**Kick-off memo: parts washer on a stand**

Small garages and home workshops want to clean greasy parts standing up, under a stream of recirculated water-based cleaner, without solvent or compressed air. We plan 20,000 parts washers a year.

**Use**
- Tank: at least 75 L to the brim, its rim 750 to 950 mm above the floor.
- Floor space, lid shut: 900 x 600 mm at most. Empty mass: 30 kg at most.
- Work surface above the fluid: at least 380 x 400 mm, carrying 15 kg of parts. Parts down to 8 mm across must not drop into the sludge.
- Cleaner is dear: a full charge is 45 L at most, and washing must continue with 30 L.
- Stream: at least 8 L/min, for an hour at a stretch. The user aims it with one hand, pushing with 20 N at most, and it stays put.
- The tank empties into a 20 kg can, 250 mm high, standing on the washer.

**Lid**
- Opens to at least 55 degrees and holds 1.5 times the moment of its own weight.
- Hand force at its edge: 25 N at most.
- In a fire it shuts by itself, without power, before the air at the opening reaches 100 °C.

**Surroundings**
- Unheated workshop, 5 to 40 °C; oil, grit and splashes.
- 230 V, 50 Hz, outlet for CEE 7/7 plugs behind a 30 mA residual-current device. No splash may reach live parts, and exposed metal is earthed.

**Cost and factory**
- Factory cost: 90 euros at most, without tooling.
- We are a sheet-metal press shop with moulding and turning. Welders for leak-tight work are scarce: allow 100 mm of such seam per washer. Our coating oven takes nothing taller than 500 mm.

---

**What the brief loads**

The heaviest case is 23 kg of washer, 38 kg of cleaner, 15 kg of parts and a 20 kg can: 96 kg, or 940 N. Other hard cases are the lid's prop at both ends of its travel, the pump at its lowest fluid level, and a fire with the lid open.

**A tank with almost no seam**

1. *Drawn, not folded.* A folded box 262 mm deep needs four corner seams, over 1 m of leak-tight weld against the 100 mm allowed. I draw the tank in one piece, 705 x 468 x 262 mm, with 62 mm corners. It holds 84 L to the brim. 

2. *Coated mild steel.* Stainless sheet would cost roughly 2 euros a kilo more, some 40 euros on about 20 kg. That would take nearly half of the 90 euro target. DC01 with red powder coat serves it, at the price of rust where the coat is scratched. The tank is 0.91 mm thick, the lid and lower shelf 0.76, the legs 1.21.

3. *Two holes only.* One is the drain. Its 22 mm boss takes 69 mm of tight seam. The other passes the pump lead, 93 mm above the upper fill mark. Brackets, ledges and studs are welded on without piercing the tank.

**A stand that comes off for the oven**

4. With fixed legs the tank would stand 862 mm tall in a 500 mm oven. Legs are therefore separate ribbed angles, each held by six M6 screws: four into a bracket under the tank, two into the lower shelf. They splay 2 degrees, which puts each foot 21 mm further out both ways.

5. The lower shelf lies 282 mm above the floor and ties the legs together. Between its sunk middle and the drain plug's head are 299 mm, enough for the 250 mm can.

**Washing on 24 to 38 litres**

6. Ribs in the right wall mark 76 and 120 mm of level, about 24 and 38 L. The perforated work shelf, 436 x 455 mm, has its top at 135 mm. Its holes are 6 mm, as 8 mm ones would let the smallest parts through. Its skirt stands on three ledges; the left one's upturned lip and the tank's walls keep it from sliding. At the left corners the skirt is about 16 mm off the wall, twice the smallest part, so a round plate under each, welded to the ledges, narrows the gap to 6 mm. With 150 N spread over it, a plain strip spanning 455 mm sees M = 150 x 455 / 8 = 8.5 N m, about 92 MPa with the holes deducted and the skirts ignored, against a yield of at least 140 MPa for DC01. A single 15 kg part in the middle doubles that to about 183 MPa, past yield unless the skirts help. A loose basket, also with 6 mm holes, keeps the small parts together.

7. The pump stands inside the tank, in a drawn housing at the right end. An outside pump needs a port below the fluid. A welded one like the drain's brings the seam to 138 mm, past the allowance; a clamped one adds a gasket that can empty the tank.

8. Intake holes of 7 mm sit 44 to 98 mm above the tank's bottom, behind a foam pad. At the lower mark four rows of eight are covered: 32 x 38.5 = 1,230 mm², against 226 mm² in the pump's strainer. Grit settles below them. The filter cover lifts off two shoulder screws by hand.

**A pump without a shaft seal**

9. A two-pole stator, potted in resin, turns a ferrite magnet through a closed plastic well. At 50 Hz it runs at 3,000 rpm. It may start either way, so the impeller's six vanes are radial. The rotor first turns up to 280 degrees free, then its dog picks up the impeller, so it doesn't start under load.

10. The 50 mm impeller has a tip speed of 3.14 x 0.05 x 50 = 7.9 m/s, worth about v²/2g = 3.1 m of head. The spout's top is 0.42 m above the lowest fluid level. At 10 L/min the 8 mm nozzle uses 0.56 m. That leaves 2.1 m for losses in strainer, elbow and hose, which are still to be worked out.

11. The spout is a bought 12 mm stay-put gooseneck. Friction between its turns holds the aim, with no joint to tighten.

**A lid that stays up, except in a fire**

12. Any prop needs a release for a fire, a gas strut too. A strut also loses pressure with age, so I use a rod sliding in a channel, with a compression spring of about 1.6 N/mm. Open at 63 degrees it pushes with 118 N at 53 mm from the hinge: 6.3 N m, against about 34 N x 0.105 m = 3.6 N m of lid. A shallow notch at the end of the channel's slots adds to that, and its 35 degree ramp lets the pin out again.

13. Shut, the spring gives about 190 N, but only 15 mm from the hinge: 2.9 N m against about 8 N m of weight. The lid stays down, and the hand lifts about 10 N at the edge.

14. The lid's pin lies in a hook that is open below, on the nose of a small lever. A fusible link ties the lever down. It carries 190 x 13 / 28 = 88 N with the lid shut, against a rating of 200 N. At 74 °C it parts, the nose drops, the stay falls into the tank and the lid shuts by its own weight.

**Keeping mains and cleaner apart**

15. The switch box sits outside the wall on a closed-cell gasket. Spacer rings take its nuts' pull, so the foam isn't crushed. The rocker is sealed to IP65 and both cables pass through sealed glands. The cord's earth goes to a stud on the switch box and on to one on the tank.

**Making it at 20,000 a year**

- Tank: laser-cut blank, two draws, trimmed and pierced; then the lip is wiped down and the beads embossed. Large radii, shallow sloped beads.
- Lid, shelves, basket, housing, back plate, filter cover, switch box: blanked, drawn and trimmed; all but the lid are then pierced.
- Legs: blanked and formed in one V-die stroke, so ribs are sloped and feet lie along the stroke.
- Ledges and lid stiffener: roll-formed, constant section but for two windows pierced in the stiffener.
- Brackets, corner plates, hinge leaves, stay channel, lever and spring seat: stamped, one gauge per piece.
- Stay rod, pump shaft and hinge pin: cut from bar and wire. Stay spring: coiled.
- Stator: stamped laminations; coils wound. Filter pad and gasket: die-cut.
- Drain boss, spout stem, nozzle: turned.
- Pump body, lid, impeller, rotor sleeve, holder, formers, elbow: moulded, with draft.
- Bought: fusible link, hose, magnet, thermal fuse, switch, cords, glands, seals, fasteners.

**Order of assembly**

1. Weld brackets, ledges, corner plates, back plate, studs, drain boss and hinge leaf to the tank; leak-test. Weld stiffener, stay bracket and leaf to the lid. Coat both.
2. Join the lid with the hinge pin. Bolt on legs and lower shelf; fit the drain plug.
3. Build the stay with its spring squeezed in a jig, and pin it in. The link goes in after the oven.
4. Build and pot the pump, screw it into its housing with elbow and seat, pass its lead through the wall's gland, and fix the housing to the back plate with three screws.
5. Hang the filter, wire and mount the switch box, test earth and insulation.
6. Lay in work shelf and basket; screw in the spout.

**Check against the brief**

- Volume: met, 84 L against 75. Rim height: met, 862 mm, between 750 and 950.
- Floor space: met, about 782 x 530 mm of 900 x 600. Mass: met, 23 kg of 30.
- Work surface: met, 436 x 455 mm against 380 x 400. 15 kg on it: strength met when spread, 92 of 140 MPa; not shown for a single heavy part, where the skirts' share is to be worked out, and ribs pressed into the shelf if it falls short. Sag, and a single heavy part, are to be tested. Small parts: met on the shelf and in the basket, with 6 mm holes and corner gaps of 6 mm; **missed to the right of the shelf**, where the tank is open. Before release that opening needs a perforated tray that lifts out for the filter and the fill marks. Its shape is to be worked out with the new spout's foot, as a slot that clears the present 12 mm hose also passes an 8 mm part.
- Charge: met, 38 L full against 45, and 24 L at the lower mark against 30.
- Flow: to be tested; I expect 10 to 12 L/min. One hour's running: to be tested for coil heat; a 130 °C fuse guards the coils.
- Spout force and hold: to be tested.
- Can: height met, 299 mm for 250; a full charge in one can **missed**, 38 kg against 20; 20 kg on the lower shelf to be tested.
- Lid angle: met, 63 degrees against 55. Hold: met, 1.7 times against 1.5, from the spring alone. Hand force, 25 N allowed: about 10 N to lift; leaving a dry notch, perhaps 14 N, to be tested.
- Fire: the link parts at 74 °C; whether the lid then shuts in time, with the spout bent down, is to be tested. **Missed with the spout raised**, as the lid then lands on it. Before release the gooseneck must give way to a moulded plastic spout that swivels level, always below the shut lid. It gives up aiming up and down; its reach, and room for the falling stay, are to be worked out.
- Supply: met, 230 V with a CEE 7/7 plug. Splashes, oil and grit, and 5 to 40 °C: to be tested. Earthing of lid, legs and shelves: not shown, as paint insulates their joints; they need bared contacts or earth leads, then a test. Earthing of the spout: **missed**, as it stands on a plastic elbow. The plastic spout leaves no metal there to earth, provided its stem and nozzle are plastic too.
- Leak-tight seam: met, 69 mm of 100. Oven: met, as the tank without legs is about 300 mm tall, of 500; legs and lid must go through lying flat.
- Cost: not costed; a sum against the 90 euros is due before release. Coated mild steel, a drawn tank and the pump without a shaft seal serve it.

The changes needed before release aren't in the model yet: the opening beside the work shelf has no tray; the spout is still the gooseneck, with its turned stem and nozzle; the drain has a plug instead of a valve; the pump has no float switch; and lid, legs and shelves have no bared contacts or earth leads.

Weak spots still open: a clogged pad starves the pump, which must never run dry, so a float switch behind the pad has to stop it; the upper end of its plastic bearing may run in trapped air, and its venting is to be worked out; and a full charge needs two cans, with the plug put back between them. A drain valve must replace that plug, and the buyer is to be asked whether two cans will do. One I accept: the lid has no gasket.

design.py (build123d, millimetres) builds the pieces and their assembly, and ends with product, the parts list, where each made piece names the folder of its shop programs. Its other words: bodies: what moves as one, the first standing still; joins: how the copies of a body hold; joints: a tree, each at 0 in the pose drawn; after: joints that move first; holds_by: the pair that keeps a setting, or hand, or load; stops: copies that meet at the end of a range; loops: pins that close a linkage; springs: their two ends; cables: drawn only; order: each copy with the way it comes from, and how far; show: about six seconds of the product at work; along: threaded on before the wire is fixed; flexes: a piece that bends as the hinge; in_place: wound, tied or threaded where it sits; carries: the load of its use; yearly: how many are made in a year; spec: the ratings, loads, sizes and flows of such a product; turn: leaves its place by turning; harnesses: wires and cables with their ends, holds and runs, cut to length; fills: oil, gas, sand, potting or vacuum in a vessel, not drawn. Part 1 of 2:

FILE: design.py
"""Parts washer, 76 litres, on a stand."""
from math import atan2, cos, degrees, hypot, radians, sqrt, tan

from build123d import *


G22, G20, G18, G16 = 0.76, 0.91, 1.21, 1.52  # sheet gauges; folds have an inside radius of one thickness
DIE_R, EMBOSS_SLOPE = 4, 30  # inside radius at drawn flanges, slope of pressed ribs and panels
M4_HOLE, M6_HOLE, NUT_HOLE, PIN_HOLE, PAINTED_HOLE = 4.5, 7, 5, 5.2, 5.5
TAP_PILOT, TAP_HOLE, MOUNT_PILOT, MOUNT_HOLE = 2.4, 3.3, 2.9, 3.9  # for tapping screws of 2.9 and 3.5
G14, G14_PITCH = 13.16, 1.337  # pipe thread ISO 228 G1/4
PAINT = 0.07  # room for the powder coat
SEAL_D, SEAL_H = 16.8, 1.2  # recess for a 13 x 1.5 O-ring

# Stand
LEG_H, LEG_W, LEG_X, LEG_Y, SPLAY = 600, 72, 325, 203, 2
LEAN = tan(radians(SPLAY))
LEG_T = G18 / cos(radians(SPLAY))
LEG_TOP, LEG_END = 1, LEG_H - 2.7  # below the tank
FOOT_W, FOOT_FROM, FOOT_TO, FOOT_R = 14, 18, 70, 4
RIBS, RIB_L, RIB_W, RIB_H, RIB_DROP = (20, 58), 520, 7, 1.5, 310
BRACKET_W, BRACKET_H, BRACKET_NOTCH = 70, 32, 9
SHELF_Z, SHELF_BORDER, SHELF_SINK = 282, 28, 3
TOP_BOLTS = [(along, 18) for along in RIBS]  # from the leg's corner, below the tank
SHELF_BOLT = (sum(RIBS) / 2, LEG_H - SHELF_Z + 12)
SHELF_L, SHELF_W = (2 * (v + (LEG_H - SHELF_Z) * LEAN - LEG_T - PAINT) for v in (LEG_X, LEG_Y))
SHELF = dict(length=SHELF_L, width=SHELF_W, corner=12, depth=22, edge=4, t=G22, flare=SPLAY)

# Tank
TANK_L, TANK_W, TANK_H = 705, 468, 262
TANK = dict(length=TANK_L, width=TANK_W, corner=62, depth=TANK_H, edge=30, t=G20, flange=20, lip=12)
RIM_Z, WALL_X, WALL_Y = LEG_H + TANK_H, TANK_L / 2 - G20, TANK_W / 2 - G20
BEAD_Z, BEAD_L, BEAD_W, BEAD_H = 155, 490, 10, 4
PANEL_Z, PANEL_L, PANEL_W, PANEL_R, PANEL_H = 125, 280, 120, 18, 3
DRAIN_X, DRAIN_HOLE, BOSS_D, BOSS_H = 220, 18, 22, 13
MARK_Y, MARK_L, MARK_W, MARK_H, LEVELS = -110, 50, 4, 1.5, (76, 120)  # ribs at the least and the greatest fill
LEDGE_X, LEDGE_Z, LEDGE_L, LEDGE_W, LEDGE_LIP = -105, 723, 360, 20, 8
CORNER_PLATE_D = 110  # keeps small parts from dropping between the work shelf and the tank's left corners
WORK_X, WORK_FOLD = -118, 12
WORK = dict(length=436, width=455, corner=55, depth=WORK_FOLD, edge=4, t=G18)
WORK_HOLE, WORK_GRID = 6, (35, 35, 9, 7)
BASKET = dict(length=190, width=120, corner=22, depth=60, edge=8, t=G22, flange=8)
BASKET_XY, BASKET_HOLE, BASKET_GRID = (-205, -150), 6, (20, 20, 6, 4)
BASKET_FEET, BASKET_FOOT = (144, 74, 2, 2), 2

# Lid and piano hinge: the lid's flange lies on the rim, and its lip hangs outside it
HINGE_PIN, CURL_R, CURL, KNUCKLE, KNUCKLES, KNUCKLE_GAP = 4, 2.3, 290, 25, 12, 0.8
HINGE_L, KNUCKLE_R = 2 * KNUCKLE * KNUCKLES, CURL_R + G18
HEAD_D, HEAD_H = 6, 1.5  # upset ends of the pin
TANK_LEAF, LID_LEAF, LEAF_BACK = 20, 38, 4.5  # from the pin's axis
HINGE_Y, HINGE_Z, LID_ANGLE = 259, RIM_Z + KNUCKLE_R, 63
LID = dict(length=720, width=483, corner=70, depth=14, edge=5, t=G22, flange=23, lip=-7)
LID_BACK, RELIEF_L, RELIEF_LEFT = HINGE_Y - 5, HINGE_L + 4, 0.3  # the flange is trimmed at the rear, and back to the wall over the tank's leaf
LID_TOP = LID["depth"] - KNUCKLE_R  # above the pin's axis
HAT_AT, HAT_L, HAT_W, HAT_H, HAT_BRIM = 272, 680, 64, 15, 12
HAT_WINDOW, HAT_WINDOW_X, HAT_WINDOW_Y = (14, 30, 4), 20, 12  # on each side of the stay's bracket

# Stay: z runs up the rod from the wall pin, y toward the lid. Its spring and a shallow notch at the end of its slots prop the lid.
# The lid's pin lies in a hook that is open below, on the nose of a lever that the fusible link ties down. When the link
# parts, the nose drops, the pin leaves the hook, the whole stay falls into the tank, and the lid shuts by its weight alone.
WALL_PIN_Y, WALL_PIN_Z, LID_PIN_AT, LID_PIN_OFF = 208, 850, 272, 11
EAR_R, STAY_W, STAY_FRONT, STAY_BACK, STAY_FROM, SIDE_PLAY = 7, 19.5, -12.5, 9, 57, 0.9
FORK_W, FORK_UP, FORK_DOWN, FORK_TOE, FORK_FOOT, FORK_R = 12, 5, 50, 12, 26, 5
LUG_W, LUG_FROM, LUG_TO = STAY_W + 2 * G18 + SIDE_PLAY, -24, 30
BACKING, BACKING_Z = (90, 64, 8), 822  # spreads the wall brackets' load
STAY_PIN, LID_PIN, WALL_PIN, PIN_END = 26, 28, 18, 2.9  # clevis pins ISO 2341, and their holes from the end
ROD_D, ROD_FROM, ROD_TO, SLOT_AT, SLOT_L = 7.938, -8, 224, 66, 48
NOTCH, RAMP = 1.5, 35  # the slots end in a detent that lets go even when dry
SLOT = [(NOTCH, SLOT_AT - NOTCH / tan(radians(RAMP))), (0, SLOT_AT), (0, SLOT_AT + SLOT_L)]  # centre line (y, z)
SEAT_AT, SEAT_H, SEAT_W, SEAT_HOLE = 218, 13, 15, 8.6
SPRING_AT, SPRING_D, SPRING_WIRE, SPRING_COILS, SPRING_FREE = SLOT_AT + 4.1, 15.5, 2, 41, 222
PIVOT_Y, LEVER_Y, LEVER_UP, LEVER_W = 15, 28, 13, STAY_W - 2 * G18 - SIDE_PLAY
HOOK_R, HOOK_BACK, HOOK_UP, HOOK_DOWN, NOSE_Y, NOSE_DOWN = PIN_HOLE / 2, LEVER_Y + 7.5, 11, 3, LEVER_Y + 3, 10
LINK_SPAN, LINK_W, LINK_END, LINK_LAP, LINK_R = 42, 18, 6, 26, 3
LINK_TAIL = (LINK_SPAN + LINK_LAP) / 2
LID_AT = Pos(0, HINGE_Y, HINGE_Z) * Rot(-LID_ANGLE, 0, 0)
HAT_Z = LID_TOP - G22 - HAT_H
LUG_AT = LID_AT * Pos(0, -LID_PIN_AT, HAT_Z - LID_PIN_OFF)
REACH = LUG_AT.position - Vector(0, WALL_PIN_Y, WALL_PIN_Z)
STAY_L = sqrt(REACH.length**2 - LEVER_Y**2)
STAY_AT = Pos(0, WALL_PIN_Y, WALL_PIN_Z) * Rot(degrees(atan2(-REACH.Y, REACH.Z) + atan2(LEVER_Y, STAY_L)), 0, 0)
LINK_TOP, WEB_TO = STAY_L + LEVER_UP - LINK_END - 1, STAY_L - 14

# Cheeks of the stay's folded pieces: corners (y, z, radius), from the web round to the web
FORK_WEB = WALL_Y - WALL_PIN_Y
FORK_CHEEK = [(FORK_WEB, FORK_UP, 0), (FORK_WEB - 8, FORK_UP, 3), (4, EAR_R + 1, 6), (-EAR_R - 2, EAR_R + 1, EAR_R), (FORK_WEB - FORK_TOE, -FORK_DOWN, 5), (FORK_WEB, -FORK_DOWN, 0)]
LUG_CHEEK = [(LID_PIN_OFF, LUG_TO, 0), (3, LUG_TO, 3), (-EAR_R, 5, 5), (-EAR_R, -5, 5), (3, LUG_FROM, 3), (LID_PIN_OFF, LUG_FROM, 0)]
HOOK = [(LEVER_Y - HOOK_R, -NOSE_DOWN, 8), (LEVER_Y - HOOK_R, HOOK_R, 2.5), (LEVER_Y + HOOK_R, HOOK_R, 2.5), (LEVER_Y + HOOK_R, -HOOK_DOWN, 1),
        (HOOK_BACK, -HOOK_DOWN, 2), (HOOK_BACK, HOOK_UP, 8), (STAY_FRONT + 6, EAR_R, 6)]
CHANNEL_CHEEK = [(STAY_FRONT, STAY_FROM, 0), (STAY_BACK, STAY_FROM, 3), (STAY_BACK, STAY_L - 45, 20), *[(y, STAY_L + z, r) for y, z, r in HOOK],
                 (STAY_FRONT + 6, WEB_TO, 1.5), (STAY_FRONT, WEB_TO, 0)]
LEVER_WEB = STAY_FRONT - G22
LEVER_CHEEK = [(LEVER_WEB, -1, 0), (LEVER_WEB + 6, -1, 3), (PIVOT_Y, -NOSE_DOWN, 10), (NOSE_Y, 2 - NOSE_DOWN, 3), (NOSE_Y, -HOOK_R, 1), (PIVOT_Y + EAR_R, -HOOK_R, 1.5),
               (PIVOT_Y + EAR_R, EAR_R, 6), (0, LEVER_UP, 10), (LEVER_WEB, LEVER_UP, 0)]
SEAT_CHEEK = [(0, SEAT_W / 2, 0), (SEAT_H, SEAT_W / 2, 2), (SEAT_H, -SEAT_W / 2, 2), (0, -SEAT_W / 2, 0)]
SEAT_SPAN = STAY_W - 2 * G18

# Pump box: x toward the front, y up, z away from the right wall. The back plate is welded to the wall; the housing comes off it with the pump.
BOX_Y, BOX_Z, BOX_W, BOX_H, BOX_D = 102, 736, 144, 222, 88
HOUSING = dict(length=BOX_W, width=BOX_H, corner=20, depth=BOX_D, edge=10, t=G20)
BACK_PLAY, BACK_SCREW_IN, WEEP = 0.5, 6, 5
BACK_OVER, LAND_W, LAND_H = G20 + BACK_PLAY, 16, BACK_PLAY - 2 * PAINT  # raised lands take up the play at the screws
BACK_SCREW_AT = [(1, 24), (1, -80), (-1, 79)]  # (side, y): two in front, one at the rear within a spanner's reach
BACK = dict(length=BOX_W + 2 * BACK_OVER, width=BOX_H + 2 * BACK_OVER, corner=21, depth=15, edge=3, t=G20)
FILTER_Y, FILTER_SCREW, FILTER_HOLE, FILTER_GRID = -65, 52.5, 7, (9, 9, 8, 7)  # the intake lies low, so that it feeds the pump at the least fill
FILTER = dict(length=82, width=72, corner=10, depth=9, edge=3, t=G22, flange=19)
KEY_SLOT, KEY_EYE, KEY_LIFT, SHOULDER_D, SHOULDER_H = 6, 9.5, 10, 5.5, 1.2  # the filter cover lifts off two shoulder screws
KEY_TOP = KEY_LIFT + (KEY_EYE - SHOULDER_D) / 2
PAD_T = 12

# Switch box, outside the wall, axes as for the pump box. Only the pump's lead crosses the wall, in a sealed gland.
SWITCH_Z, SWITCH_W, SWITCH_H, SWITCH_D, BOX_STUDS = 800, 110, 60, 44, (68, 79, 2, 2)
SWITCH_BOX = dict(length=SWITCH_W, width=SWITCH_H, corner=12, depth=SWITCH_D, edge=6, t=G22, flange=17)
ROCKER_CUT, ROCKER_D, TABS, FITTING_Z = (30.2, 22.2), 18, (13, 11.5), 22.5
GLAND_X, GLAND_HOLE, GLAND_ROOM, GLAND_SEAL, CORD_D, LEAD_D = -12, 12.2, 28, 1.2, 6.4, 5
LEAD_XY, WALL_EARTH, BOX_EARTH, STUD_L, STUD_FLANGE, RING_T = (-34, 13), (-2, 16), (-5, 17), 10, 0.8, 0.8
GASKET, GASKET_ROOM, GASKET_T = (144, 94, 29), (104, 54, 9), 3
SPACER_D, GASKET_GAP = 9, 2  # rings in the gasket take the nuts' pull
PLUG_XY, PLUG_D, PLUG_L = (365, 255), 36.4, 30

# Pump: z up the shaft from the chamber's mouth, outlet toward -y. A potted two-pole stator turns a wet magnet through
# a closed well; the rotor starts free, and its dog then picks up the impeller.
SPOUT_X, SPOUT_Y, PUMP_Z, DRAFT, WALL = 309, 8, 646, 0.7, 2
PUMP_W, PUMP_H, PUMP_FRONT, PUMP_R = 63, 92, -64, 8
CHAMBER_D, CHAMBER_H, RING_D, PORT_Z, PORT_D, PORT_MOUTH = 56, 17, 61.6, 9.5, 13.4, 14.6
POSTS, POST_D, MOUNT_X, MOUNT_Z, MOUNT_D, MOUNT_L = (33.5, 4, 45), 7.2, 17, 14, 7.5, 14
STACK_Z, STACK_H, POLE_W, POLE_GAP, POLE_BORE, POLE_STEP, POLE_TIP, YOKE_Y = 26, 40, 12, 16, 25.2, 0.8, 12, -49
SHAFT_D, SHAFT_L, SHAFT_Z, WELL_D, WELL_H, WELL_WALL = 4, 80, -4.5, 21.6, STACK_Z + STACK_H + WALL + 0.8, 1.6
COIL_Y, COIL_L, COIL_T, FORMER_T, FLANGE_T, TURNS, AMPS = -31, 33, 5.5, 1, 1.2, 1400, 0.3
POLE_PLAY, STACK_PLAY, END_PLAY = 0.1, 0.4, 1  # a side in the formers (more along the stack), and under the shaft
MAGNET_D, MAGNET_BORE, MAGNET_FLAT, SLEEVE_D, COLLAR_D, ROTOR_Z = 19, 8, 3.4, 7.2, 10, 2.9
DOG, DOG_D, DOG_Z, DOG_TOP, DOG_PLAY, DISC_T = 40, 18.6, 12, 18, 0.4, 2.4
ROTOR_BORE = SHAFT_D + 0.2
IMPELLER_D, VANES, VANE_T, VANE_H, HUB_D = 50, 6, 1.8, 12, 12
SPREAD = (PUMP_H - CHAMBER_H) * tan(radians(DRAFT))  # the motor cup widens so much a side
RIM_W = PUMP_W + 2 * SPREAD
HOLDER_W, HOLDER_T, INLETS, INLET_D, LEAD_HOLE = 65, 3, (10.5, 8), 6, (-15, 16)
FEET, FEET_D, FEET_H, FILL_HOLE, FILL_D = [(-10, 24), (10, 24)], 4.4, 17, (15, 16), 14  # the pump stands on the housing's floor
ELBOW_D, ELBOW_H, ELBOW_L, ELBOW_THREAD, RUN_OUT, GROOVE_Y, BORE = 20, 22, 35, 16, 3.5, 30, 8.5
STEADY_W, STEADY_TOP, STEADY_DOWN, STEADY_NOSE, STEADY_R, STEADY_HOLE = 46, 18, -6, -15, 14, 19.9
STEADY_WALL = BOX_Y - BOX_W / 2 - SPOUT_Y

# Spout
HEX, STEM_THREAD, STEM_HEX, FERRULE_D, FERRULE_L = 19.05, 12, 8, 14.5, 14
HOSE_D, HOSE_GROOVE, HOSE_PITCH, FOOT_PITCH, HOSE_ROOT = 12, 0.6, 4, 7, 820
HOSE_BORE, SOCKET_D = 9.5, HOSE_D + 0.1
HOSE_TO, HOSE_BENDS, HOSE_TAIL = 930, ((200, 40), (100, 89)), 41
NOZZLE_D, NOZZLE_L, NOZZLE_GRIP, NOZZLE_NECK, NOZZLE_TIP, NOZZLE_BORE = 14, 30, 12, 4, 10, 8
STEM_Z = PUMP_Z + PORT_Z + ELBOW_H
HOSE_Z = STEM_Z + STEM_HEX

UP, DOWN = (Align.CENTER, Align.CENTER, Align.MIN), (Align.CENTER, Align.CENTER, Align.MAX)
DIAGONAL = Plane((0, 0, 0), z_dir=(1, -1, 0))
CORNERS = [Pos(x * LEG_X, y * LEG_Y, LEG_H) * Rot(0, 0, 90 * k) for k, (x, y) in enumerate([(-1, -1), (1, -1), (1, 1), (-1, 1)])]
SHELF_AT = Pos(0, 0, SHELF_Z) * Rot(180, 0, 0)


def section(points, t, radii=None):
    """Folded sheet of thickness t about a centre line."""
    with BuildSketch() as s:
        with BuildLine():
            FilletPolyline(*points, radius=radii or 1.5 * t)
        trace(line_width=t)
    return s.sketch


def u_section(width, base, tip, t):
    x, y = (width - t) / 2, base + (t / 2 if tip > base else -t / 2)
    return section([(-x, tip), (-x, y), (x, y), (x, tip)], t)


def drawn(length, width, corner, depth, edge, t, flange=0, lip=0, flare=0):
    """A drawn pan on z = 0 by its outside sizes, with an outward flange and a lip if given (turned back; onward if negative)."""
    h, inset = t / 2, edge + 1
    wall = [(-inset, h), (-h, h), (depth * tan(radians(flare)) - h, depth - h * bool(flange))]
    wall += [(flange - h, depth - h), (flange - h, depth - lip)] if lip else [(flange, depth - h)] if flange else []
    with BuildPart() as p:
        with BuildSketch(mode=Mode.PRIVATE) as plan:
            RectangleRounded(length, width, corner)
        with BuildSketch(Plane((length / 2, corner - width / 2, 0), (1, 0, 0), (0, -1, 0))):
            add(section(wall, t, [edge - h] + [DIE_R + h] * (len(wall) - 3)))
        sweep(path=plan.wire())
        with BuildSketch():
            RectangleRounded(length - 2 * inset, width - 2 * inset, corner - inset)
        extrude(amount=t)
    return p.part


def pad(length, width, corner, height):
    """A flat top of these sizes on sloping walls."""
    with BuildPart() as p:
        for z, out in ((0, height / tan(radians(EMBOSS_SLOPE))), (height, 0)):
            with BuildSketch(Plane.XY.offset(z)):
                RectangleRounded(length + 2 * out, width + 2 * out, corner + out)
        loft(ruled=True)
    return p.part


def emboss(plane, length, width, corner, height, t):
    """Raises a pad from the face of the sheet being built."""
    add(plane * pad(length, width, corner, height))
    add(plane.offset(-t) * pad(length, width, corner, height), mode=Mode.SUBTRACT)


def pierce(places, d, depth=8):
    with Locations(*places):
        Cylinder(d / 2, depth, mode=Mode.SUBTRACT)


def grid(pattern, x=0, y=0):
    return [Pos(x, y) * p for p in GridLocations(*pattern).local_locations]


def on_leg(along, drop):
    """A place on each of a leg's two outer faces: z points out, x up the leg."""
    u, v, up = along - drop * LEAN, -drop * LEAN, (LEAN, LEAN, 1)
    return [Plane((u, v, -drop), up, (0, -1, LEAN)), Plane((v, u, -drop), up, (-1, 0, LEAN))]


def sides(x, z):
    """The places of the housing's screws on the sides of a pan."""
    return [Plane((way * x, y, z), z_dir=(way, 0, 0)).location for way, y in BACK_SCREW_AT]


TOP_PLACES = [face.location for bolt in TOP_BOLTS for face in on_leg(*bolt)]
SHELF_PLACES = [face.location for face in on_leg(*SHELF_BOLT)]
SHELF_HOLES = [SHELF_AT.inverse() * corner * place for corner in CORNERS for place in SHELF_PLACES]
BOX_AT = Plane((WALL_X, BOX_Y, BOX_Z), (0, -1, 0), (-1, 0, 0)).location
WALL_AT = BOX_AT * Pos(0, SWITCH_Z - BOX_Z, -G20)  # the wall's outer face, in the middle of the switch box
HOUSING_AT = BOX_AT * Pos(0, 0, BACK["edge"] + BOX_D) * Rot(0, 180, 0)  # its mouth stops at the back plate's bend
PUMP_AT = Pos(SPOUT_X, BOX_Y - BOX_W / 2 + G20 - PUMP_FRONT, PUMP_Z)
MOUNTS = [Pos(x, PUMP_FRONT, MOUNT_Z) * Rot(90, 0, 0) for x in (-MOUNT_X, MOUNT_X)]
OUTLET = Pos(0, PUMP_FRONT, PORT_Z) * Rot(90, 0, 0)
FILTER_SCREWS = [Pos(x, 0) for x in (-FILTER_SCREW, FILTER_SCREW)]
SIDE_NUTS, FACE_NUTS = sides(-BOX_W / 2 - LAND_H, BOX_D - BACK_SCREW_IN), [Pos(0, FILTER_Y) * s for s in FILTER_SCREWS]
BACK_SCREWS = sides(BACK["length"] / 2, BACK["edge"] + BACK_SCREW_IN)

# Pierced holes: (places, diameter)
TANK_HOLES = [([Pos(DRAIN_X, 0)], DRAIN_HOLE), ([Pos(0, 0, -LEG_H) * WALL_AT * Pos(*LEAD_XY)], GLAND_HOLE)]
BACK_HOLES = [([Pos(0, SWITCH_Z - BOX_Z) * Pos(*LEAD_XY)], GLAND_ROOM), (BACK_SCREWS, M4_HOLE)]
HOUSING_HOLES = [
    ([HOUSING_AT.inverse() * PUMP_AT * OUTLET], PORT_MOUTH + 0.9),
    ([HOUSING_AT.inverse() * PUMP_AT * m for m in MOUNTS], MOUNT_HOLE),
    (grid(FILTER_GRID, y=FILTER_Y), FILTER_HOLE),
    (SIDE_NUTS, NUT_HOLE),
    (FACE_NUTS, M4_HOLE),
    ([Pos(-BOX_W / 4, -BOX_H / 2, BOX_D / 2) * Rot(90, 0, 0)], WEEP),  # the housing drains with the tank
]
FILTER_HOLES = [(grid(FILTER_GRID), FILTER_HOLE), ([Pos(0, -KEY_LIFT, FILTER["depth"]) * s for s in FILTER_SCREWS], KEY_EYE)]
CORD_PLACE = Pos(GLAND_X, -SWITCH_H / 2, FITTING_Z) * Rot(90, 0, 0)
ROCKER_PLACE = Plane((SWITCH_W / 2, 0, FITTING_Z), (0, 1, 0), (1, 0, 0)).location
SWITCH_HOLES = [([Pos(0, 0, SWITCH_D) * at for at in grid(BOX_STUDS)], NUT_HOLE), ([CORD_PLACE], GLAND_HOLE)]


def make_tank():
    with BuildPart() as p:
        add(drawn(**TANK))
        for way in (1, -1):
            emboss(Plane((0, way * WALL_Y, BEAD_Z), (1, 0, 0), (0, -way, 0)), BEAD_L, BEAD_W, BEAD_W / 2 - 0.5, BEAD_H, G20)
        emboss(Plane((-WALL_X, 0, PANEL_Z), (0, 1, 0), (1, 0, 0)), PANEL_L, PANEL_W, PANEL_R, PANEL_H, G20)
        for level in LEVELS:
            emboss(Plane((WALL_X, MARK_Y, level), (0, 1, 0), (-1, 0, 0)), MARK_L, MARK_W, MARK_W / 2 - 0.5, MARK_H, G20)
        for holes in TANK_HOLES:
            pierce(*holes)
    return p.part


def ribs(inset):
    with BuildPart() as p:
        for along in RIBS:
            for face in on_leg(along, RIB_DROP):
                add(face.offset(-inset) * pad(RIB_L, RIB_W, RIB_W / 2 - 0.5, RIB_H))
    return p.part


def make_leg():
    h, toe = LEG_T / 2, -LEG_H * LEAN
    with BuildPart() as p:
        with BuildSketch(Plane((-LEG_TOP * LEAN, -LEG_TOP * LEAN, -LEG_TOP))):
            add(section([(2 * LEG_W, h), (h, h), (h, 2 * LEG_W)], LEG_T))
            Rectangle((LEG_W + LEG_T) * sqrt(2), LEG_W * sqrt(2), rotation=45, mode=Mode.INTERSECT)  # edges trimmed square to the stroke and along it
        extrude(amount=(LEG_END - LEG_TOP) * hypot(1, LEAN, LEAN), dir=(-LEAN, -LEAN, -1))
        with BuildPart(mode=Mode.PRIVATE) as foot:
            with BuildSketch(Plane.YZ.offset(toe + FOOT_FROM)):
                add(section([(h + z * LEAN, z) for z in (10 - LEG_H, G18 / 2 - LEG_H)] + [(toe + FOOT_W, G18 / 2 - LEG_H)], G18))
            extrude(amount=FOOT_TO - FOOT_FROM)
            fillet(foot.edges().filter_by(Axis.Z).group_by(Axis.Y)[-1], FOOT_R)
        add([foot.part, foot.part.mirror(DIAGONAL)])
        add(ribs(0))
        add(ribs(G18), mode=Mode.SUBTRACT)
        pierce(TOP_PLACES + SHELF_PLACES, M6_HOLE)
    return p.part


def make_leg_bracket():
    h, y = G16 / 2, LEG_T + G16 / 2 / cos(radians(SPLAY))
    with BuildPart() as p:
        with BuildSketch(Plane.YZ.offset(BRACKET_NOTCH)):
            add(section([(BRACKET_W, -h), (y - h * LEAN, -h), (y - BRACKET_H * LEAN, -BRACKET_H)], G16))
        extrude(amount=BRACKET_W - BRACKET_NOTCH)
        mirror(about=DIAGONAL)
        pierce(TOP_PLACES, M6_HOLE)
    return p.part


def make_lower_shelf(holes=True):
    with BuildPart() as p:
        add(drawn(**SHELF))
        emboss(Plane.XY.offset(G22), SHELF_L - 2 * SHELF_BORDER, SHELF_W - 2 * SHELF_BORDER, 15, SHELF_SINK, G22)
        if holes:
            pierce(SHELF_HOLES, M6_HOLE)
    return p.part


def make_ledge():
    with BuildPart() as p:
        with BuildSketch(Plane.YZ):
            add(section([(G18 / 2, -LEDGE_W), (G18 / 2, -G18 / 2), (LEDGE_W - G18 / 2, -G18 / 2), (LEDGE_W - G18 / 2, LEDGE_LIP)], G18))
        extrude(amount=LEDGE_L / 2, both=True)
    return p.part


def make_corner_plate():
    with BuildPart() as p:
        Cylinder(CORNER_PLATE_D / 2, G18, align=DOWN)
    return p.part


def make_drain_boss():
    with BuildPart() as p:
        Cylinder(BOSS_D / 2, BOSS_H, align=DOWN)
        Cylinder(DRAIN_HOLE / 2 - 0.1, G20, align=UP)
        Hole(G14 / 2)  # G1/4 port
        pierce([Pos(0, 0, -BOSS_H)], SEAL_D, 2 * SEAL_H)
    return p.part


def make_pan(sizes, holes=()):
    with BuildPart() as p:
        add(drawn(**sizes))
        for hole in holes:
            pierce(*hole)
    return p.part


def make_work_shelf():
    return make_pan(WORK, [(grid(WORK_GRID), WORK_HOLE)])


def make_basket(holes=True):
    with BuildPart() as p:
        add(drawn(**BASKET))
        for foot in grid(BASKET_FEET):
            emboss(Plane(foot.position, (1, 0, 0), (0, 0, -1)), 10, 10, 4, BASKET_FOOT, G22)
        if holes:
            pierce(grid(BASKET_GRID), BASKET_HOLE)
    return p.part


def make_lid():
    with BuildPart() as p:
        add(drawn(**LID))
        split(bisect_by=Plane.XZ.offset(LID_BACK), keep=Keep.BOTTOM)
        with BuildSketch():
            with Locations((0, -LID_BACK)):
                Rectangle(RELIEF_L, 2 * TANK_LEAF)
            RectangleRounded(LID["length"] + 2 * RELIEF_LEFT, LID["width"] + 2 * RELIEF_LEFT, LID["corner"] + RELIEF_LEFT, mode=Mode.SUBTRACT)
        extrude(amount=LID["depth"], mode=Mode.SUBTRACT)
    return p.part


def make_stiffener():
    x, brim, h = (HAT_W - G22) / 2, HAT_W / 2 + HAT_BRIM, G22 / 2
    with BuildPart() as p:
        with BuildSketch(Plane.YZ):
            add(section([(-brim, HAT_H - h), (-x, HAT_H - h), (-x, h), (x, h), (x, HAT_H - h), (brim, HAT_H - h)], G22))
        extrude(amount=HAT_L / 2, both=True)
        with BuildSketch(), Locations([(way * HAT_WINDOW_X, HAT_WINDOW_Y) for way in (1, -1)]):
            RectangleRounded(*HAT_WINDOW)
        extrude(amount=G22, mode=Mode.SUBTRACT)
    return p.part


def knuckles(side):
    """Middles of one leaf's knuckles."""
    return [KNUCKLE * (2 * k - KNUCKLES + 1 + side / 2) for k in range(KNUCKLES)]


def make_leaf(width, flange=0):
    r = CURL_R + G18 / 2
    with BuildPart() as p:
        with BuildSketch(Plane.YZ.offset(-HINGE_L / 2 + KNUCKLE_GAP / 2)):
            with BuildLine():
                if flange:
                    FilletPolyline((G18 / 2 - width, flange), (G18 / 2 - width, -r), (0, -r), radius=1.5 * G18)
                else:
                    Line((-width, -r), (0, -r))
                CenterArc((0, 0), r, -90, CURL)
            trace(line_width=G18)
        extrude(amount=HINGE_L - KNUCKLE_GAP)
        with Locations([(x, 0) for x in knuckles(1)]):
            Box(KNUCKLE + KNUCKLE_GAP, 2 * LEAF_BACK, 2 * LEAF_BACK, mode=Mode.SUBTRACT)
    return p.part


def make_tank_leaf():
    return make_leaf(TANK_LEAF)


def make_lid_leaf():
    return make_leaf(LID_TOP + G18, LID_LEAF)  # its flange is welded on top of the lid


def make_hinge_pin():
    with BuildPart() as p:
        Cylinder(HINGE_PIN / 2, HINGE_L)
        with Locations([(0, 0, way * (HINGE_L + HEAD_H) / 2) for way in (1, -1)]):
            Cylinder(HEAD_D / 2, HEAD_H)
    return p.part


def folded(width, cheek, pins=(), hole=PIN_HOLE, profile=None):
    """A U of 18 gauge with two like cheeks, or another profile, pierced for pins at (y, z)."""
    base = cheek[0][0]
    tip = max((c[0] for c in cheek), key=lambda y: abs(y - base))
    with BuildPart() as p:
        with BuildSketch():
            add(profile or u_section(width, base, tip + (tip - base), G18))
        extrude(amount=2 * STAY_L, both=True)
        with BuildSketch(Plane.YZ):
            with BuildLine():
                FilletPolyline(*[c[:2] for c in cheek], radius=[c[2] for c in cheek[1:-1]])
                Line(cheek[-1][:2], cheek[0][:2])
            make_face()
            for pin in pins:
                with Locations(pin):
                    Circle(hole / 2, mode=Mode.SUBTRACT)
        extrude(amount=width, both=True, mode=Mode.INTERSECT)
    return p.part


def make_wall_bracket():
    """The fork's right cheek, with a foot turned outward for its spot welds."""
    x, y = (FORK_W - G18) / 2, FORK_WEB - G18 / 2
    with BuildPart() as p:
        add(folded(FORK_FOOT, FORK_CHEEK, [(0, 0)], PAINTED_HOLE, section([(x, -FORK_WEB), (x, y), (FORK_FOOT, y)], G18)))
        fillet(p.edges().filter_by(Axis.Y).group_by(Axis.X)[-1], FORK_R)
    return p.part


def make_left_wall_bracket():
    return make_wall_bracket().mirror(Plane.YZ)


def make_backing_plate():
    with BuildPart() as p:
        with BuildSketch():
            RectangleRounded(*BACKING)
        extrude(amount=G16)
    return p.part


def make_lid_bracket():
    return folded(LUG_W, LUG_CHEEK, [(0, 0)], PAINTED_HOLE)


def make_stay_channel():
    with BuildPart() as p:
        add(folded(STAY_W, CHANNEL_CHEEK, [(PIVOT_Y, STAY_L)]))
        with BuildSketch(Plane.YZ):
            for start, end in zip(SLOT, SLOT[1:]):
                SlotCenterPoint((Vector(start) + Vector(end)) / 2, end, PIN_HOLE)
        extrude(amount=STAY_W, both=True, mode=Mode.SUBTRACT)
        pierce([Pos(0, STAY_FRONT, LINK_TOP - LINK_SPAN) * Rot(90, 0, 0)], M4_HOLE)
    return p.part


def make_stay_lever():
    with BuildPart() as p:
        add(folded(LEVER_W, LEVER_CHEEK, [(PIVOT_Y, 0)]))
        pierce([Pos(0, LEVER_WEB, LINK_TOP - STAY_L) * Rot(90, 0, 0)], M4_HOLE)
    return p.part


def make_spring_seat():
    with BuildPart() as p:
        add(folded(SEAT_SPAN, SEAT_CHEEK))
        pierce([Rot(90, 0, 0)], SEAT_HOLE)
    return p.part


def make_stay_rod():
    with BuildPart() as p:
        with Locations((0, 0, ROD_FROM)):
            Cylinder(ROD_D / 2, ROD_TO - ROD_FROM, align=UP)
        chamfer(p.edges().filter_by(GeomType.CIRCLE), 0.5)
        pierce([Pos(0, 0, z) * Rot(0, 90, 0) for z in (0, SLOT_AT)], PIN_HOLE, 2 * ROD_D)
    return p.part


def tube(outer, inner, length):
    with BuildPart() as p:
        Cylinder(outer / 2, length, align=UP)
        Hole(inner / 2)
    return p.part


def make_stay_spring():
    return tube(SPRING_D, SPRING_D - 2 * SPRING_WIRE, SEAT_AT - SPRING_AT)


def make_pump_housing(holes=HOUSING_HOLES):
    with BuildPart() as p:
        add(drawn(**HOUSING))
        for way, y in BACK_SCREW_AT:
            emboss(Plane((-way * BOX_W / 2, y, BOX_D), (0, 1, 0), (-way, 0, 0)), LAND_W, 4 * BACK_SCREW_IN, 3, LAND_H, G20)
        split(bisect_by=Plane.XY.offset(BOX_D), keep=Keep.BOTTOM)
        for hole in holes:
            pierce(*hole)
    return p.part


def make_back_plate():
    return make_pan(BACK, BACK_HOLES)


def make_gasket():
    with BuildPart() as p:
        with BuildSketch():
            RectangleRounded(*GASKET)
            RectangleRounded(*GASKET_ROOM, mode=Mode.SUBTRACT)
            with GridLocations(*BOX_STUDS):
                Circle(SPACER_D / 2, mode=Mode.SUBTRACT)
        extrude(amount=GASKET_T)
    return p.part


def make_filter_cover():
    with BuildPart() as p:
        add(make_pan(FILTER, FILTER_HOLES))
        with BuildSketch(Plane.XY.offset(FILTER["depth"])), Locations(FILTER_SCREWS), Locations((0, SHOULDER_D / 2)):
            SlotOverall(KEY_LIFT + KEY_SLOT / 2, KEY_SLOT, rotation=90, align=(Align.MAX, Align.CENTER))
        extrude(amount=-G22, mode=Mode.SUBTRACT)
    return p.part


def make_filter_pad():
    with BuildPart() as p:
        with BuildSketch():
            RectangleRounded(FILTER["length"], FILTER["width"], FILTER["corner"])
        extrude(amount=PAD_T)
    return p.part


def make_switch_box():
    with BuildPart() as p:
        add(make_pan(SWITCH_BOX, SWITCH_HOLES))
        with Locations(ROCKER_PLACE):
            Box(*ROCKER_CUT, 4, mode=Mode.SUBTRACT)
    return p.part


def boss(outline, z, height, mode=Mode.ADD, xy=((0, 0),)):
    """A drafted prism that narrows away from z; outline is a diameter or a sketch."""
    with BuildSketch(mode=Mode.PRIVATE) as s, Locations(*xy):
        add(outline) if isinstance(outline, Sketch) else Circle(outline / 2)
    for face in s.faces():
        extrude(Pos(0, 0, z) * face, amount=abs(height), dir=(0, 0, height), taper=DRAFT, mode=mode)


def port_mouth():
    """The outlet's lead-in for the elbow's O-ring."""
    with BuildPart() as p, Locations(OUTLET):
        Cone(PORT_D / 2, PORT_MOUTH / 2, 1.6, align=DOWN)
    return p.part


def make_pump_body():
    deck, back = CHAMBER_H + WALL, PUMP_W / 2
    posts = [at.position for at in PolarLocations(*POSTS)]
    with BuildSketch() as cup, Locations((0, (back + PUMP_FRONT - PUMP_R) / 2)):
        RectangleRounded(RIM_W, back - PUMP_FRONT + PUMP_R + 2 * SPREAD, PUMP_R + SPREAD)
    with BuildSketch() as room, Locations((0, (back + SPREAD + PUMP_FRONT - 0.5) / 2)):
        RectangleRounded(RIM_W - 2 * WALL, back + SPREAD - PUMP_FRONT - 2 * WALL + 0.5, 4)
    with BuildPart() as p:
        boss(cup.sketch, PUMP_H, CHAMBER_H - PUMP_H)
        boss(RING_D, CHAMBER_H, -CHAMBER_H)
        boss(POST_D, CHAMBER_H, -CHAMBER_H, xy=posts)
        for x, z, d, length in [(0, PORT_Z, PORT_D + 2 * WALL, -PUMP_FRONT - CHAMBER_D / 4), *[(x, MOUNT_Z, MOUNT_D, MOUNT_L) for x in (-MOUNT_X, MOUNT_X)]]:
            with BuildSketch(Plane.XZ.offset(-PUMP_FRONT)), Locations((x, z)):
                Circle(d / 2)
                Trapezoid(d, CHAMBER_H - z, 90 + DRAFT, align=(Align.CENTER, Align.MIN))
            extrude(amount=-length)
        split(bisect_by=Plane.XZ.offset(-PUMP_FRONT), keep=Keep.BOTTOM)
        boss(room.sketch, PUMP_H, deck - PUMP_H, Mode.SUBTRACT)
        boss(WELL_D + 2 * WELL_WALL, deck, WELL_H + WALL - deck)
        boss(2 * SHAFT_D, WELL_H, SHAFT_Z + SHAFT_L + WALL - WELL_H)
        boss(CHAMBER_D, 0, CHAMBER_H, Mode.SUBTRACT)
        boss(WELL_D, CHAMBER_H, WELL_H - CHAMBER_H, Mode.SUBTRACT)
        pierce([Pos(0, 0, WELL_H)], SHAFT_D - 0.02, 2 * (SHAFT_Z + SHAFT_L - WELL_H))
        pierce(posts, TAP_PILOT, 2 * (CHAMBER_H - 1))
        pierce([OUTLET], PORT_D, 2 * (-PUMP_FRONT - CHAMBER_D / 4))
        add(port_mouth(), mode=Mode.SUBTRACT)
        pierce(MOUNTS, MOUNT_PILOT, 2 * (MOUNT_L - WALL))
    return p.part


def make_pump_lid():
    back = RIM_W / 2
    with BuildPart() as p:
        with BuildSketch(), Locations((0, (back + PUMP_FRONT + 0.2) / 2)):
            RectangleRounded(RIM_W, back - PUMP_FRONT - 0.2, 4)
        extrude(amount=WALL)
        with BuildSketch(), Locations((0, (back + PUMP_FRONT - 0.5) / 2)):
            lip = RectangleRounded(RIM_W - 2 * WALL - 0.3, back - PUMP_FRONT - 2 * WALL + 0.2, 4)
            offset(lip, -1.2, mode=Mode.SUBTRACT)
        extrude(amount=-2.5)
        boss(9, WALL, 5, xy=[LEAD_HOLE])
        pierce([LEAD_HOLE], LEAD_D + 0.1, 20)
        pierce([FILL_HOLE], FILL_D)  # the potting resin is poured in here
    return p.part


def make_impeller_holder():
    with BuildPart() as p:
        with BuildSketch():
            RectangleRounded(HOLDER_W, HOLDER_W, 12)
        extrude(amount=-HOLDER_T)
        with BuildSketch():  # groove for the 57 x 1.5 O-ring
            Circle(30.25)
            Circle(28.25, mode=Mode.SUBTRACT)
        extrude(amount=-SEAL_H, mode=Mode.SUBTRACT)
        add(tube(CHAMBER_D - 0.3, CHAMBER_D - 3, 1.5))
        boss(2 * SHAFT_D, 0, WALL)
        boss(2 * SHAFT_D, -HOLDER_T, SHAFT_Z - END_PLAY - 1.5 + HOLDER_T)
        boss(FEET_D, -HOLDER_T, -FEET_H, xy=FEET)
        pierce([Pos(0, 0, WALL)], SHAFT_D + 0.15, 2 * (WALL - SHAFT_Z + END_PLAY))
        pierce(PolarLocations(*INLETS).local_locations, INLET_D)  # strainer
        pierce(PolarLocations(*POSTS).local_locations, TAP_HOLE)
    return p.part


def dog(start):
    """The outline of a drive tooth, DOG degrees wide."""
    with BuildSketch() as s:
        Circle(DOG_D / 2, arc_size=DOG, align=None)
        Circle(SLEEVE_D / 2 - 1, mode=Mode.SUBTRACT)
    return Rot(0, 0, start) * s.sketch


def make_impeller():
    with BuildSketch() as vanes, PolarLocations(0, VANES // 2, angular_range=180):
        Rectangle(IMPELLER_D, VANE_T)
    tooth = dog(DOG)
    with BuildPart() as p:
        boss(vanes.sketch, ROTOR_Z, VANE_H)
        pierce([Pos(0, 0, DOG_Z + 5)], DOG_D + 2, 10)
        boss(HUB_D, ROTOR_Z, DOG_Z - ROTOR_Z)
        boss(tooth, ROTOR_Z, DOG_TOP - ROTOR_Z)
        boss(SLEEVE_D + 0.5, DOG_TOP, ROTOR_Z - DOG_TOP, Mode.SUBTRACT)
    return p.part


def make_pump_shaft():
    with BuildPart() as p:
        Cylinder(SHAFT_D / 2, SHAFT_L, align=UP)  # knurled at the top
        chamfer(p.edges().filter_by(GeomType.CIRCLE), 0.4)
    return p.part


def make_magnet():
    with BuildPart() as p:
        with BuildSketch(Plane.XY.offset(STACK_Z)):
            Circle(MAGNET_D / 2)
            Circle(MAGNET_BORE / 2, mode=Mode.SUBTRACT)
            with Locations((MAGNET_FLAT + 1, 0)):
                Rectangle(2, MAGNET_BORE)
        extrude(amount=STACK_H)
    return p.part


def make_rotor_sleeve(bored=True):
    neck, tooth = DOG_TOP + DOG_PLAY, dog(0)
    with BuildPart() as p:
        boss(SLEEVE_D, neck, ROTOR_Z - neck)
        boss(COLLAR_D, STACK_Z, neck - STACK_Z)
        boss(MAGNET_D, STACK_Z, -DISC_T)
        boss(tooth, STACK_Z, DOG_Z + DOG_PLAY - STACK_Z)
        with Locations((0, 0, STACK_Z)):
            Cylinder(COLLAR_D / 2, STACK_H + WALL, align=UP)
        add(make_magnet(), mode=Mode.SUBTRACT)
        if bored:
            Hole(ROTOR_BORE / 2, depth=SHAFT_L)
    return p.part


def make_stator():
    with BuildPart() as p:
        with BuildSketch(Plane.XY.offset(STACK_Z)):
            with Locations((0, POLE_TIP)):
                RectangleRounded(POLE_GAP + 2 * POLE_W, POLE_TIP - YOKE_Y + POLE_W, 1, align=(Align.CENTER, Align.MAX))
                Rectangle(POLE_GAP, POLE_TIP - YOKE_Y, align=(Align.CENTER, Align.MAX), mode=Mode.SUBTRACT)
            Circle(POLE_BORE / 2, mode=Mode.SUBTRACT)
            with PolarLocations(0, 2):  # stepped poles park the magnet askew, so that it starts
                Circle(POLE_BORE / 2 + POLE_STEP, arc_size=90, align=None, mode=Mode.SUBTRACT)
        extrude(amount=STACK_H)
    return p.part


def round_pole(inner, outer, length):
    """A sleeve along z round one leg of the stator, between two distances from it."""
    height = STACK_H + 2 * (STACK_PLAY - POLE_PLAY)
    with BuildPart() as p:
        with BuildSketch():
            RectangleRounded(POLE_W + 2 * outer, height + 2 * outer, outer)
            RectangleRounded(POLE_W + 2 * inner, height + 2 * inner, inner, mode=Mode.SUBTRACT)
        extrude(amount=length / 2, both=True)
    return p.part


def make_coil():
    return round_pole(FORMER_T, FORMER_T + COIL_T, COIL_L)


def make_coil_former():
    with BuildPart() as p:
        with BuildSketch(Plane.YZ), GridLocations(0, COIL_L + FLANGE_T, 1, 2):
            Rectangle(2 * STACK_H, FLANGE_T)
        extrude(amount=POLE_W + 1, both=True, taper=DRAFT)
        add(round_pole(POLE_PLAY, STACK_Z - STACK_PLAY + POLE_PLAY - CHAMBER_H - WALL, 2 * COIL_L), mode=Mode.INTERSECT)
        add(round_pole(POLE_PLAY, FORMER_T, COIL_L + FLANGE_T))
    return p.part


def make_elbow():
    floor = -BORE / 2 - 0.5
    with BuildPart() as p:
        boss(ELBOW_D, 0, ELBOW_H)
        boss(ELBOW_D, 0, floor - 3)
        with BuildSketch(Plane.XZ):
            Circle(PORT_D / 2 - 0.1)
        extrude(amount=-ELBOW_L)
        chamfer(p.edges().sort_by(Axis.Y)[-1], 0.8)
        with BuildSketch(Plane.XZ.offset(-GROOVE_Y)):  # groove for an 11 x 1.5 O-ring
            Circle(PORT_D / 2)
            Circle(PORT_D / 2 - SEAL_H, mode=Mode.SUBTRACT)
        extrude(amount=1.05, both=True, mode=Mode.SUBTRACT)
        pierce([Pos(0, 0, ELBOW_H)], G14, 2 * ELBOW_THREAD)  # G1/4 port
        boss(G14 - 1, ELBOW_H, floor - ELBOW_H, Mode.SUBTRACT)
        boss(G14 + 0.3, ELBOW_H, -RUN_OUT, Mode.SUBTRACT)
        pierce([Pos(0, 0, ELBOW_H)], SEAL_D, 2 * SEAL_H)
        with BuildSketch(Plane.XZ.offset(-ELBOW_L)):
            Circle(BORE / 2)
        extrude(amount=ELBOW_L, taper=DRAFT, mode=Mode.SUBTRACT)
    return p.part


def make_elbow_seat():
    y, z = STEADY_WALL - G16 / 2, STEADY_TOP - G16 / 2
    with BuildPart() as p:
        with BuildSketch(Plane.YZ):
            add(section([(STEADY_NOSE, z), (y, z), (y, STEADY_DOWN)], G16))
        extrude(amount=STEADY_W / 2, both=True)
        fillet(p.edges().filter_by(Axis.Z).group_by(Axis.Y)[0], STEADY_R)
        pierce([Pos(0, 0, z)], STEADY_HOLE)
        with BuildSketch(Plane.XZ.offset(-y)), Locations((0, STEADY_DOWN)):
            SlotCenterToCenter(-2 * STEADY_DOWN, PORT_D, rotation=90)
        extrude(amount=G16, both=True, mode=Mode.SUBTRACT)
        pierce([Pos(x, y, MOUNT_Z - PORT_Z) * Rot(90, 0, 0) for x in (-MOUNT_X, MOUNT_X)], MOUNT_HOLE)
    return p.part


def hexagon(flats, height):
    with BuildPart() as p:
        with BuildSketch():
            RegularPolygon(flats / 2, 6, major_radius=False)
        extrude(amount=height)
    return p.part


def make_spout_stem():
    with BuildPart() as p:
        add(hexagon(HEX, STEM_HEX))
        Cylinder(G14 / 2, STEM_THREAD, align=DOWN)  # G1/4 male
        Cylinder(FERRULE_D / 2, STEM_HEX + FERRULE_L, align=UP)
        chamfer(p.edges().group_by(Axis.Z)[0], 1)
        Hole(BORE / 2)
        pierce([Pos(0, 0, STEM_HEX + FERRULE_L)], SOCKET_D, 2 * FERRULE_L)
    return p.part


def make_nozzle():
    with BuildPart() as p:
        with BuildSketch(Plane.XZ):
            Polygon((SOCKET_D / 2, -NOZZLE_GRIP), (NOZZLE_D / 2, -NOZZLE_GRIP), (NOZZLE_D / 2, NOZZLE_NECK), (NOZZLE_TIP / 2, NOZZLE_L - NOZZLE_GRIP),
                    (NOZZLE_BORE / 2, NOZZLE_L - NOZZLE_GRIP), (NOZZLE_BORE / 2, 0), (SOCKET_D / 2, 0), align=None)
        revolve(axis=Axis.Z)
    return p.part


# Bought parts
def gooseneck(path, pitch, cuffs):
    """Interlocked strip hose with plain ends; its turns are drawn as rings"""
    turns = int((path.length - sum(cuffs)) / pitch)
    rings = [(0, 0), *[(cuffs[0] + k * pitch / 2, k % 2 * HOSE_GROOVE) for k in range(2 * turns + 1)], (path.length, 0)]
    with BuildPart() as p:
        add(Solid.make_loft([Wire.make_circle(HOSE_D / 2 - dip, across(path, s / path.length)) for s, dip in rings], ruled=True))
        with BuildSketch():
            Circle(HOSE_BORE / 2)
        sweep(path=path, mode=Mode.SUBTRACT)
    return p.part


def across(path, share):
    return Plane(path @ share, (0, 1, 0), path % share)


with BuildLine(Plane.XZ) as arch:
    run = Line((0, 0), (0, HOSE_TO - HOSE_ROOT))
    for bend in HOSE_BENDS:
        run = JernArc(run @ 1, run % 1, *bend)
    Line(run @ 1, run @ 1 + (run % 1) * HOSE_TAIL)


def pan_screw(d, length, head, high, point=0):
    with BuildPart() as p:
        Cylinder(head / 2, high, align=UP)
        fillet(p.edges().sort_by(Axis.Z)[-1], high / 2)
        Cylinder(d / 2, length, align=DOWN)
        chamfer(p.edges().sort_by(Axis.Z)[0], point or d / 10)
        with Locations((0, 0, high)), PolarLocations(0, 2, angular_range=180):
            Box(head / 2, d / 5, high, mode=Mode.SUBTRACT)
    return p.part


def hex_screw(d, length, flats, high):
    with BuildPart() as p:
        add(hexagon(flats, high))
        Cylinder(d / 2, length, align=DOWN)
        chamfer(p.edges().sort_by(Axis.Z)[0], d / 10)
    return p.part


def shoulder_screw():
    with BuildPart() as p:
        Cylinder(2, 5, align=DOWN)
        Cylinder(SHOULDER_D / 2, SHOULDER_H, align=UP)
        with Locations((0, 0, SHOULDER_H)):
            Cylinder(4.25, 2.4, align=UP)
        with Locations((0, 0, SHOULDER_H + 2.4)):
            Box(9, 1.2, 2.4, mode=Mode.SUBTRACT)
    return p.part


def nut(d, flats, height):
    with BuildPart() as p:
        add(hexagon(flats, height))
        Hole(d / 2)
    return p.part


def o_ring(bore, cord=1.5):
    with BuildPart() as p:
        Torus((bore + cord) / 2, cord / 2)
    return p.part


def clevis_pin(length):
    with BuildPart() as p:
        Cylinder(4, 2, align=UP)
        Cylinder(2.5, length, align=DOWN)
        pierce([Pos(0, 0, PIN_END - length) * Rot(90, 0, 0)], 1.2)
    return p.part


def split_pin():
    with BuildPart() as p:
        Cylinder(0.5, 6.6, rotation=(90, 0, 0))
        with Locations((0, 3.7)):
            Torus(0.7, 0.3)
        with Locations((0, -3)), PolarLocations(1.8, 2, -135, 180):
            Box(4, 0.5, 0.9)
    return p.part


def link_plate():
    """Half of the fusible link."""
    with BuildPart() as p:
        with BuildSketch():
            with Locations((0, (LINK_TAIL - LINK_END) / 2)):
                RectangleRounded(LINK_W, LINK_TAIL + LINK_END, LINK_R)
            Circle(M4_HOLE / 2, mode=Mode.SUBTRACT)
        extrude(amount=G22)
    return p.part


def drain_plug():
    with BuildPart() as p:
        add(hexagon(13, 9))
        Cylinder(9, 3, align=UP)
        Cylinder(G14 / 2, 12, align=DOWN)
    return p.part


def gland(cable):
    with BuildPart() as p:
        add(hexagon(15, 3.5))
        Cylinder(6, 8, align=DOWN)
        Cylinder(6, 6, align=UP)
        with Locations((0, 0, 5.5)):
            Cylinder(8.4, 16.5, align=UP)
        fillet(p.edges().sort_by(Axis.Z)[-1], 3)
        Hole(cable / 2)
    return p.part


def rocker_switch():
    with BuildPart() as p:
        Box(33, 25, 3, align=UP)
        Box(30, 22, ROCKER_D, align=DOWN)
        with Locations((0, 0, -G22 - 0.1)):
            Box(31.4, 8, 2, align=DOWN)
        chamfer(p.edges().filter_by(Axis.Y).filter_by(lambda e: e.length < 9).group_by(Axis.Z)[0].filter_by(lambda e: abs(e.center().X) > 15), 0.5)
        with Locations((0, 0, -ROCKER_D)):
            Box(24, 1.2, 9, align=DOWN)  # barrier between the poles
            with GridLocations(*TABS, 2, 2):
                Box(0.8, 6.3, 9, align=DOWN)
        Box(26, 17.4, 13, mode=Mode.SUBTRACT)
    return p.part


def rocker():
    with BuildPart() as p:
        with BuildSketch(Plane.XZ):
            Polygon((-11.5, 0), (0, -6), (11.5, 0), (11.5, 9), (0, 5), (-11.5, 4.5), align=None)
        extrude(amount=8.6, both=True)
    return p.part


def mains_plug():
    with BuildPart() as p:
        Cone(10, 5, PLUG_L, align=UP)
        Cylinder(PLUG_D / 2, 18, align=DOWN)
        with Locations((-9.5, 0, -18), (9.5, 0, -18)):  # CEE 7/7 pins
            Cylinder(2.4, 19, align=DOWN)
    return p.part


def weld_nut():
    with BuildPart() as p:
        Box(7, 7, 3.5, align=UP)
        Hole(2)
    return p.part


def weld_stud():
    with BuildPart() as p:
        Cylinder(2, STUD_L, align=UP)
        Cylinder(2.75, STUD_FLANGE, align=UP)
    return p.part


def thermal_fuse():
    with BuildPart() as p:
        Box(6.2, 6.3, 2.5, align=UP)
    return p.part


def under(depth):
    return Pos(0, 0, -depth)


FLIP = Rot(180, 0, 0)
BOLTS = [(c * place, G18 + t) for places, t in ((TOP_PLACES, G16), (SHELF_PLACES, G22 + PAINT)) for c in CORNERS for place in places]
PINS = [(STAY_AT * Pos(w / 2, y, z) * Rot(0, 90, 0), w, length) for w, length, y, z in
        [(STAY_W, STAY_PIN, 0, SLOT_AT), (STAY_W, STAY_PIN, PIVOT_Y, STAY_L), (LUG_W, LID_PIN, LEVER_Y, STAY_L), (FORK_W, WALL_PIN, 0, 0)]]
LINKS = [STAY_AT * Pos(0, STAY_FRONT, LINK_TOP - LINK_SPAN) * Rot(90, 0, 0), STAY_AT * Pos(0, LEVER_WEB, LINK_TOP) * Rot(90, 0, 180)]
LEDGES = [Pos(LEDGE_X, -WALL_Y, LEDGE_Z), Pos(LEDGE_X, WALL_Y, LEDGE_Z) * Rot(0, 0, 180), Pos(PANEL_H - WALL_X, 0, LEDGE_Z) * Rot(0, 0, -90)]
CORNER_PLATES = [Pos(TANK["corner"] - TANK_L / 2, side * (TANK_W / 2 - TANK["corner"]), LEDGE_Z - G18) for side in (-1, 1)]  # under the ledges' ends
DRAIN_AT = Pos(DRAIN_X, 0, LEG_H - BOSS_H)
FILTER_AT = HOUSING_AT * Pos(0, FILTER_Y, -FILTER["depth"])
SWITCH_AT = WALL_AT * under(GASKET_GAP + SWITCH_D)
ELBOW_AT, HOSE_AT = Pos(SPOUT_X, SPOUT_Y, PUMP_Z + PORT_Z), Pos(SPOUT_X, SPOUT_Y, HOSE_ROOT)
NOZZLE_AT = HOSE_AT * across(arch.wire(), 1).location
COIL_TOP = STACK_H / 2 + STACK_PLAY - POLE_PLAY + FORMER_T + COIL_T
COILS = [PUMP_AT * Pos(way * (POLE_GAP + POLE_W) / 2, COIL_Y, STACK_Z + STACK_H / 2) * Rot(90, 0, 0) for way in (-1, 1)]
LEAD_AT, CORD_AT, ROCKER_AT = WALL_AT * Pos(*LEAD_XY, G20 + GLAND_SEAL), SWITCH_AT * CORD_PLACE * Pos(0, 0, GLAND_SEAL), SWITCH_AT * ROCKER_PLACE

FUSE_AT = COILS[0] * Pos(0, COIL_TOP, -COIL_L / 3) * Rot(-90, 0, 0)
EARTHS = [WALL_AT * Pos(*WALL_EARTH) * FLIP, SWITCH_AT * Pos(*BOX_EARTH, G22)]  # tank, switch box
STUDS = [WALL_AT * at * FLIP for at in grid(BOX_STUDS)]
NUTS = [HOUSING_AT * at * Pos(0, 0, G20) for at in SIDE_NUTS + FACE_NUTS]
SEATS = [at * Pos(0, 0, GASKET_GAP + G22) for at in STUDS] + [BOX_AT * at for at in BACK_SCREWS]
PLUG_AT = Pos(*PLUG_XY, PLUG_D / 2) * Rot(0, 90, 0) * Rot(0, 0, 90)

if __name__ == "__main__":
    leg, bracket, ledge, corner_plate, link, coil, former = make_leg(), make_leg_bracket(), make_ledge(), make_corner_plate(), link_plate(), make_coil(), make_coil_former()
    bolt, m6_nut, m6_spring, m4_nut = pan_screw(6, 12, 12, 4.6), nut(6, 10, 5.2), tube(12, 6.4, 0.5), nut(4, 7, 3.2)
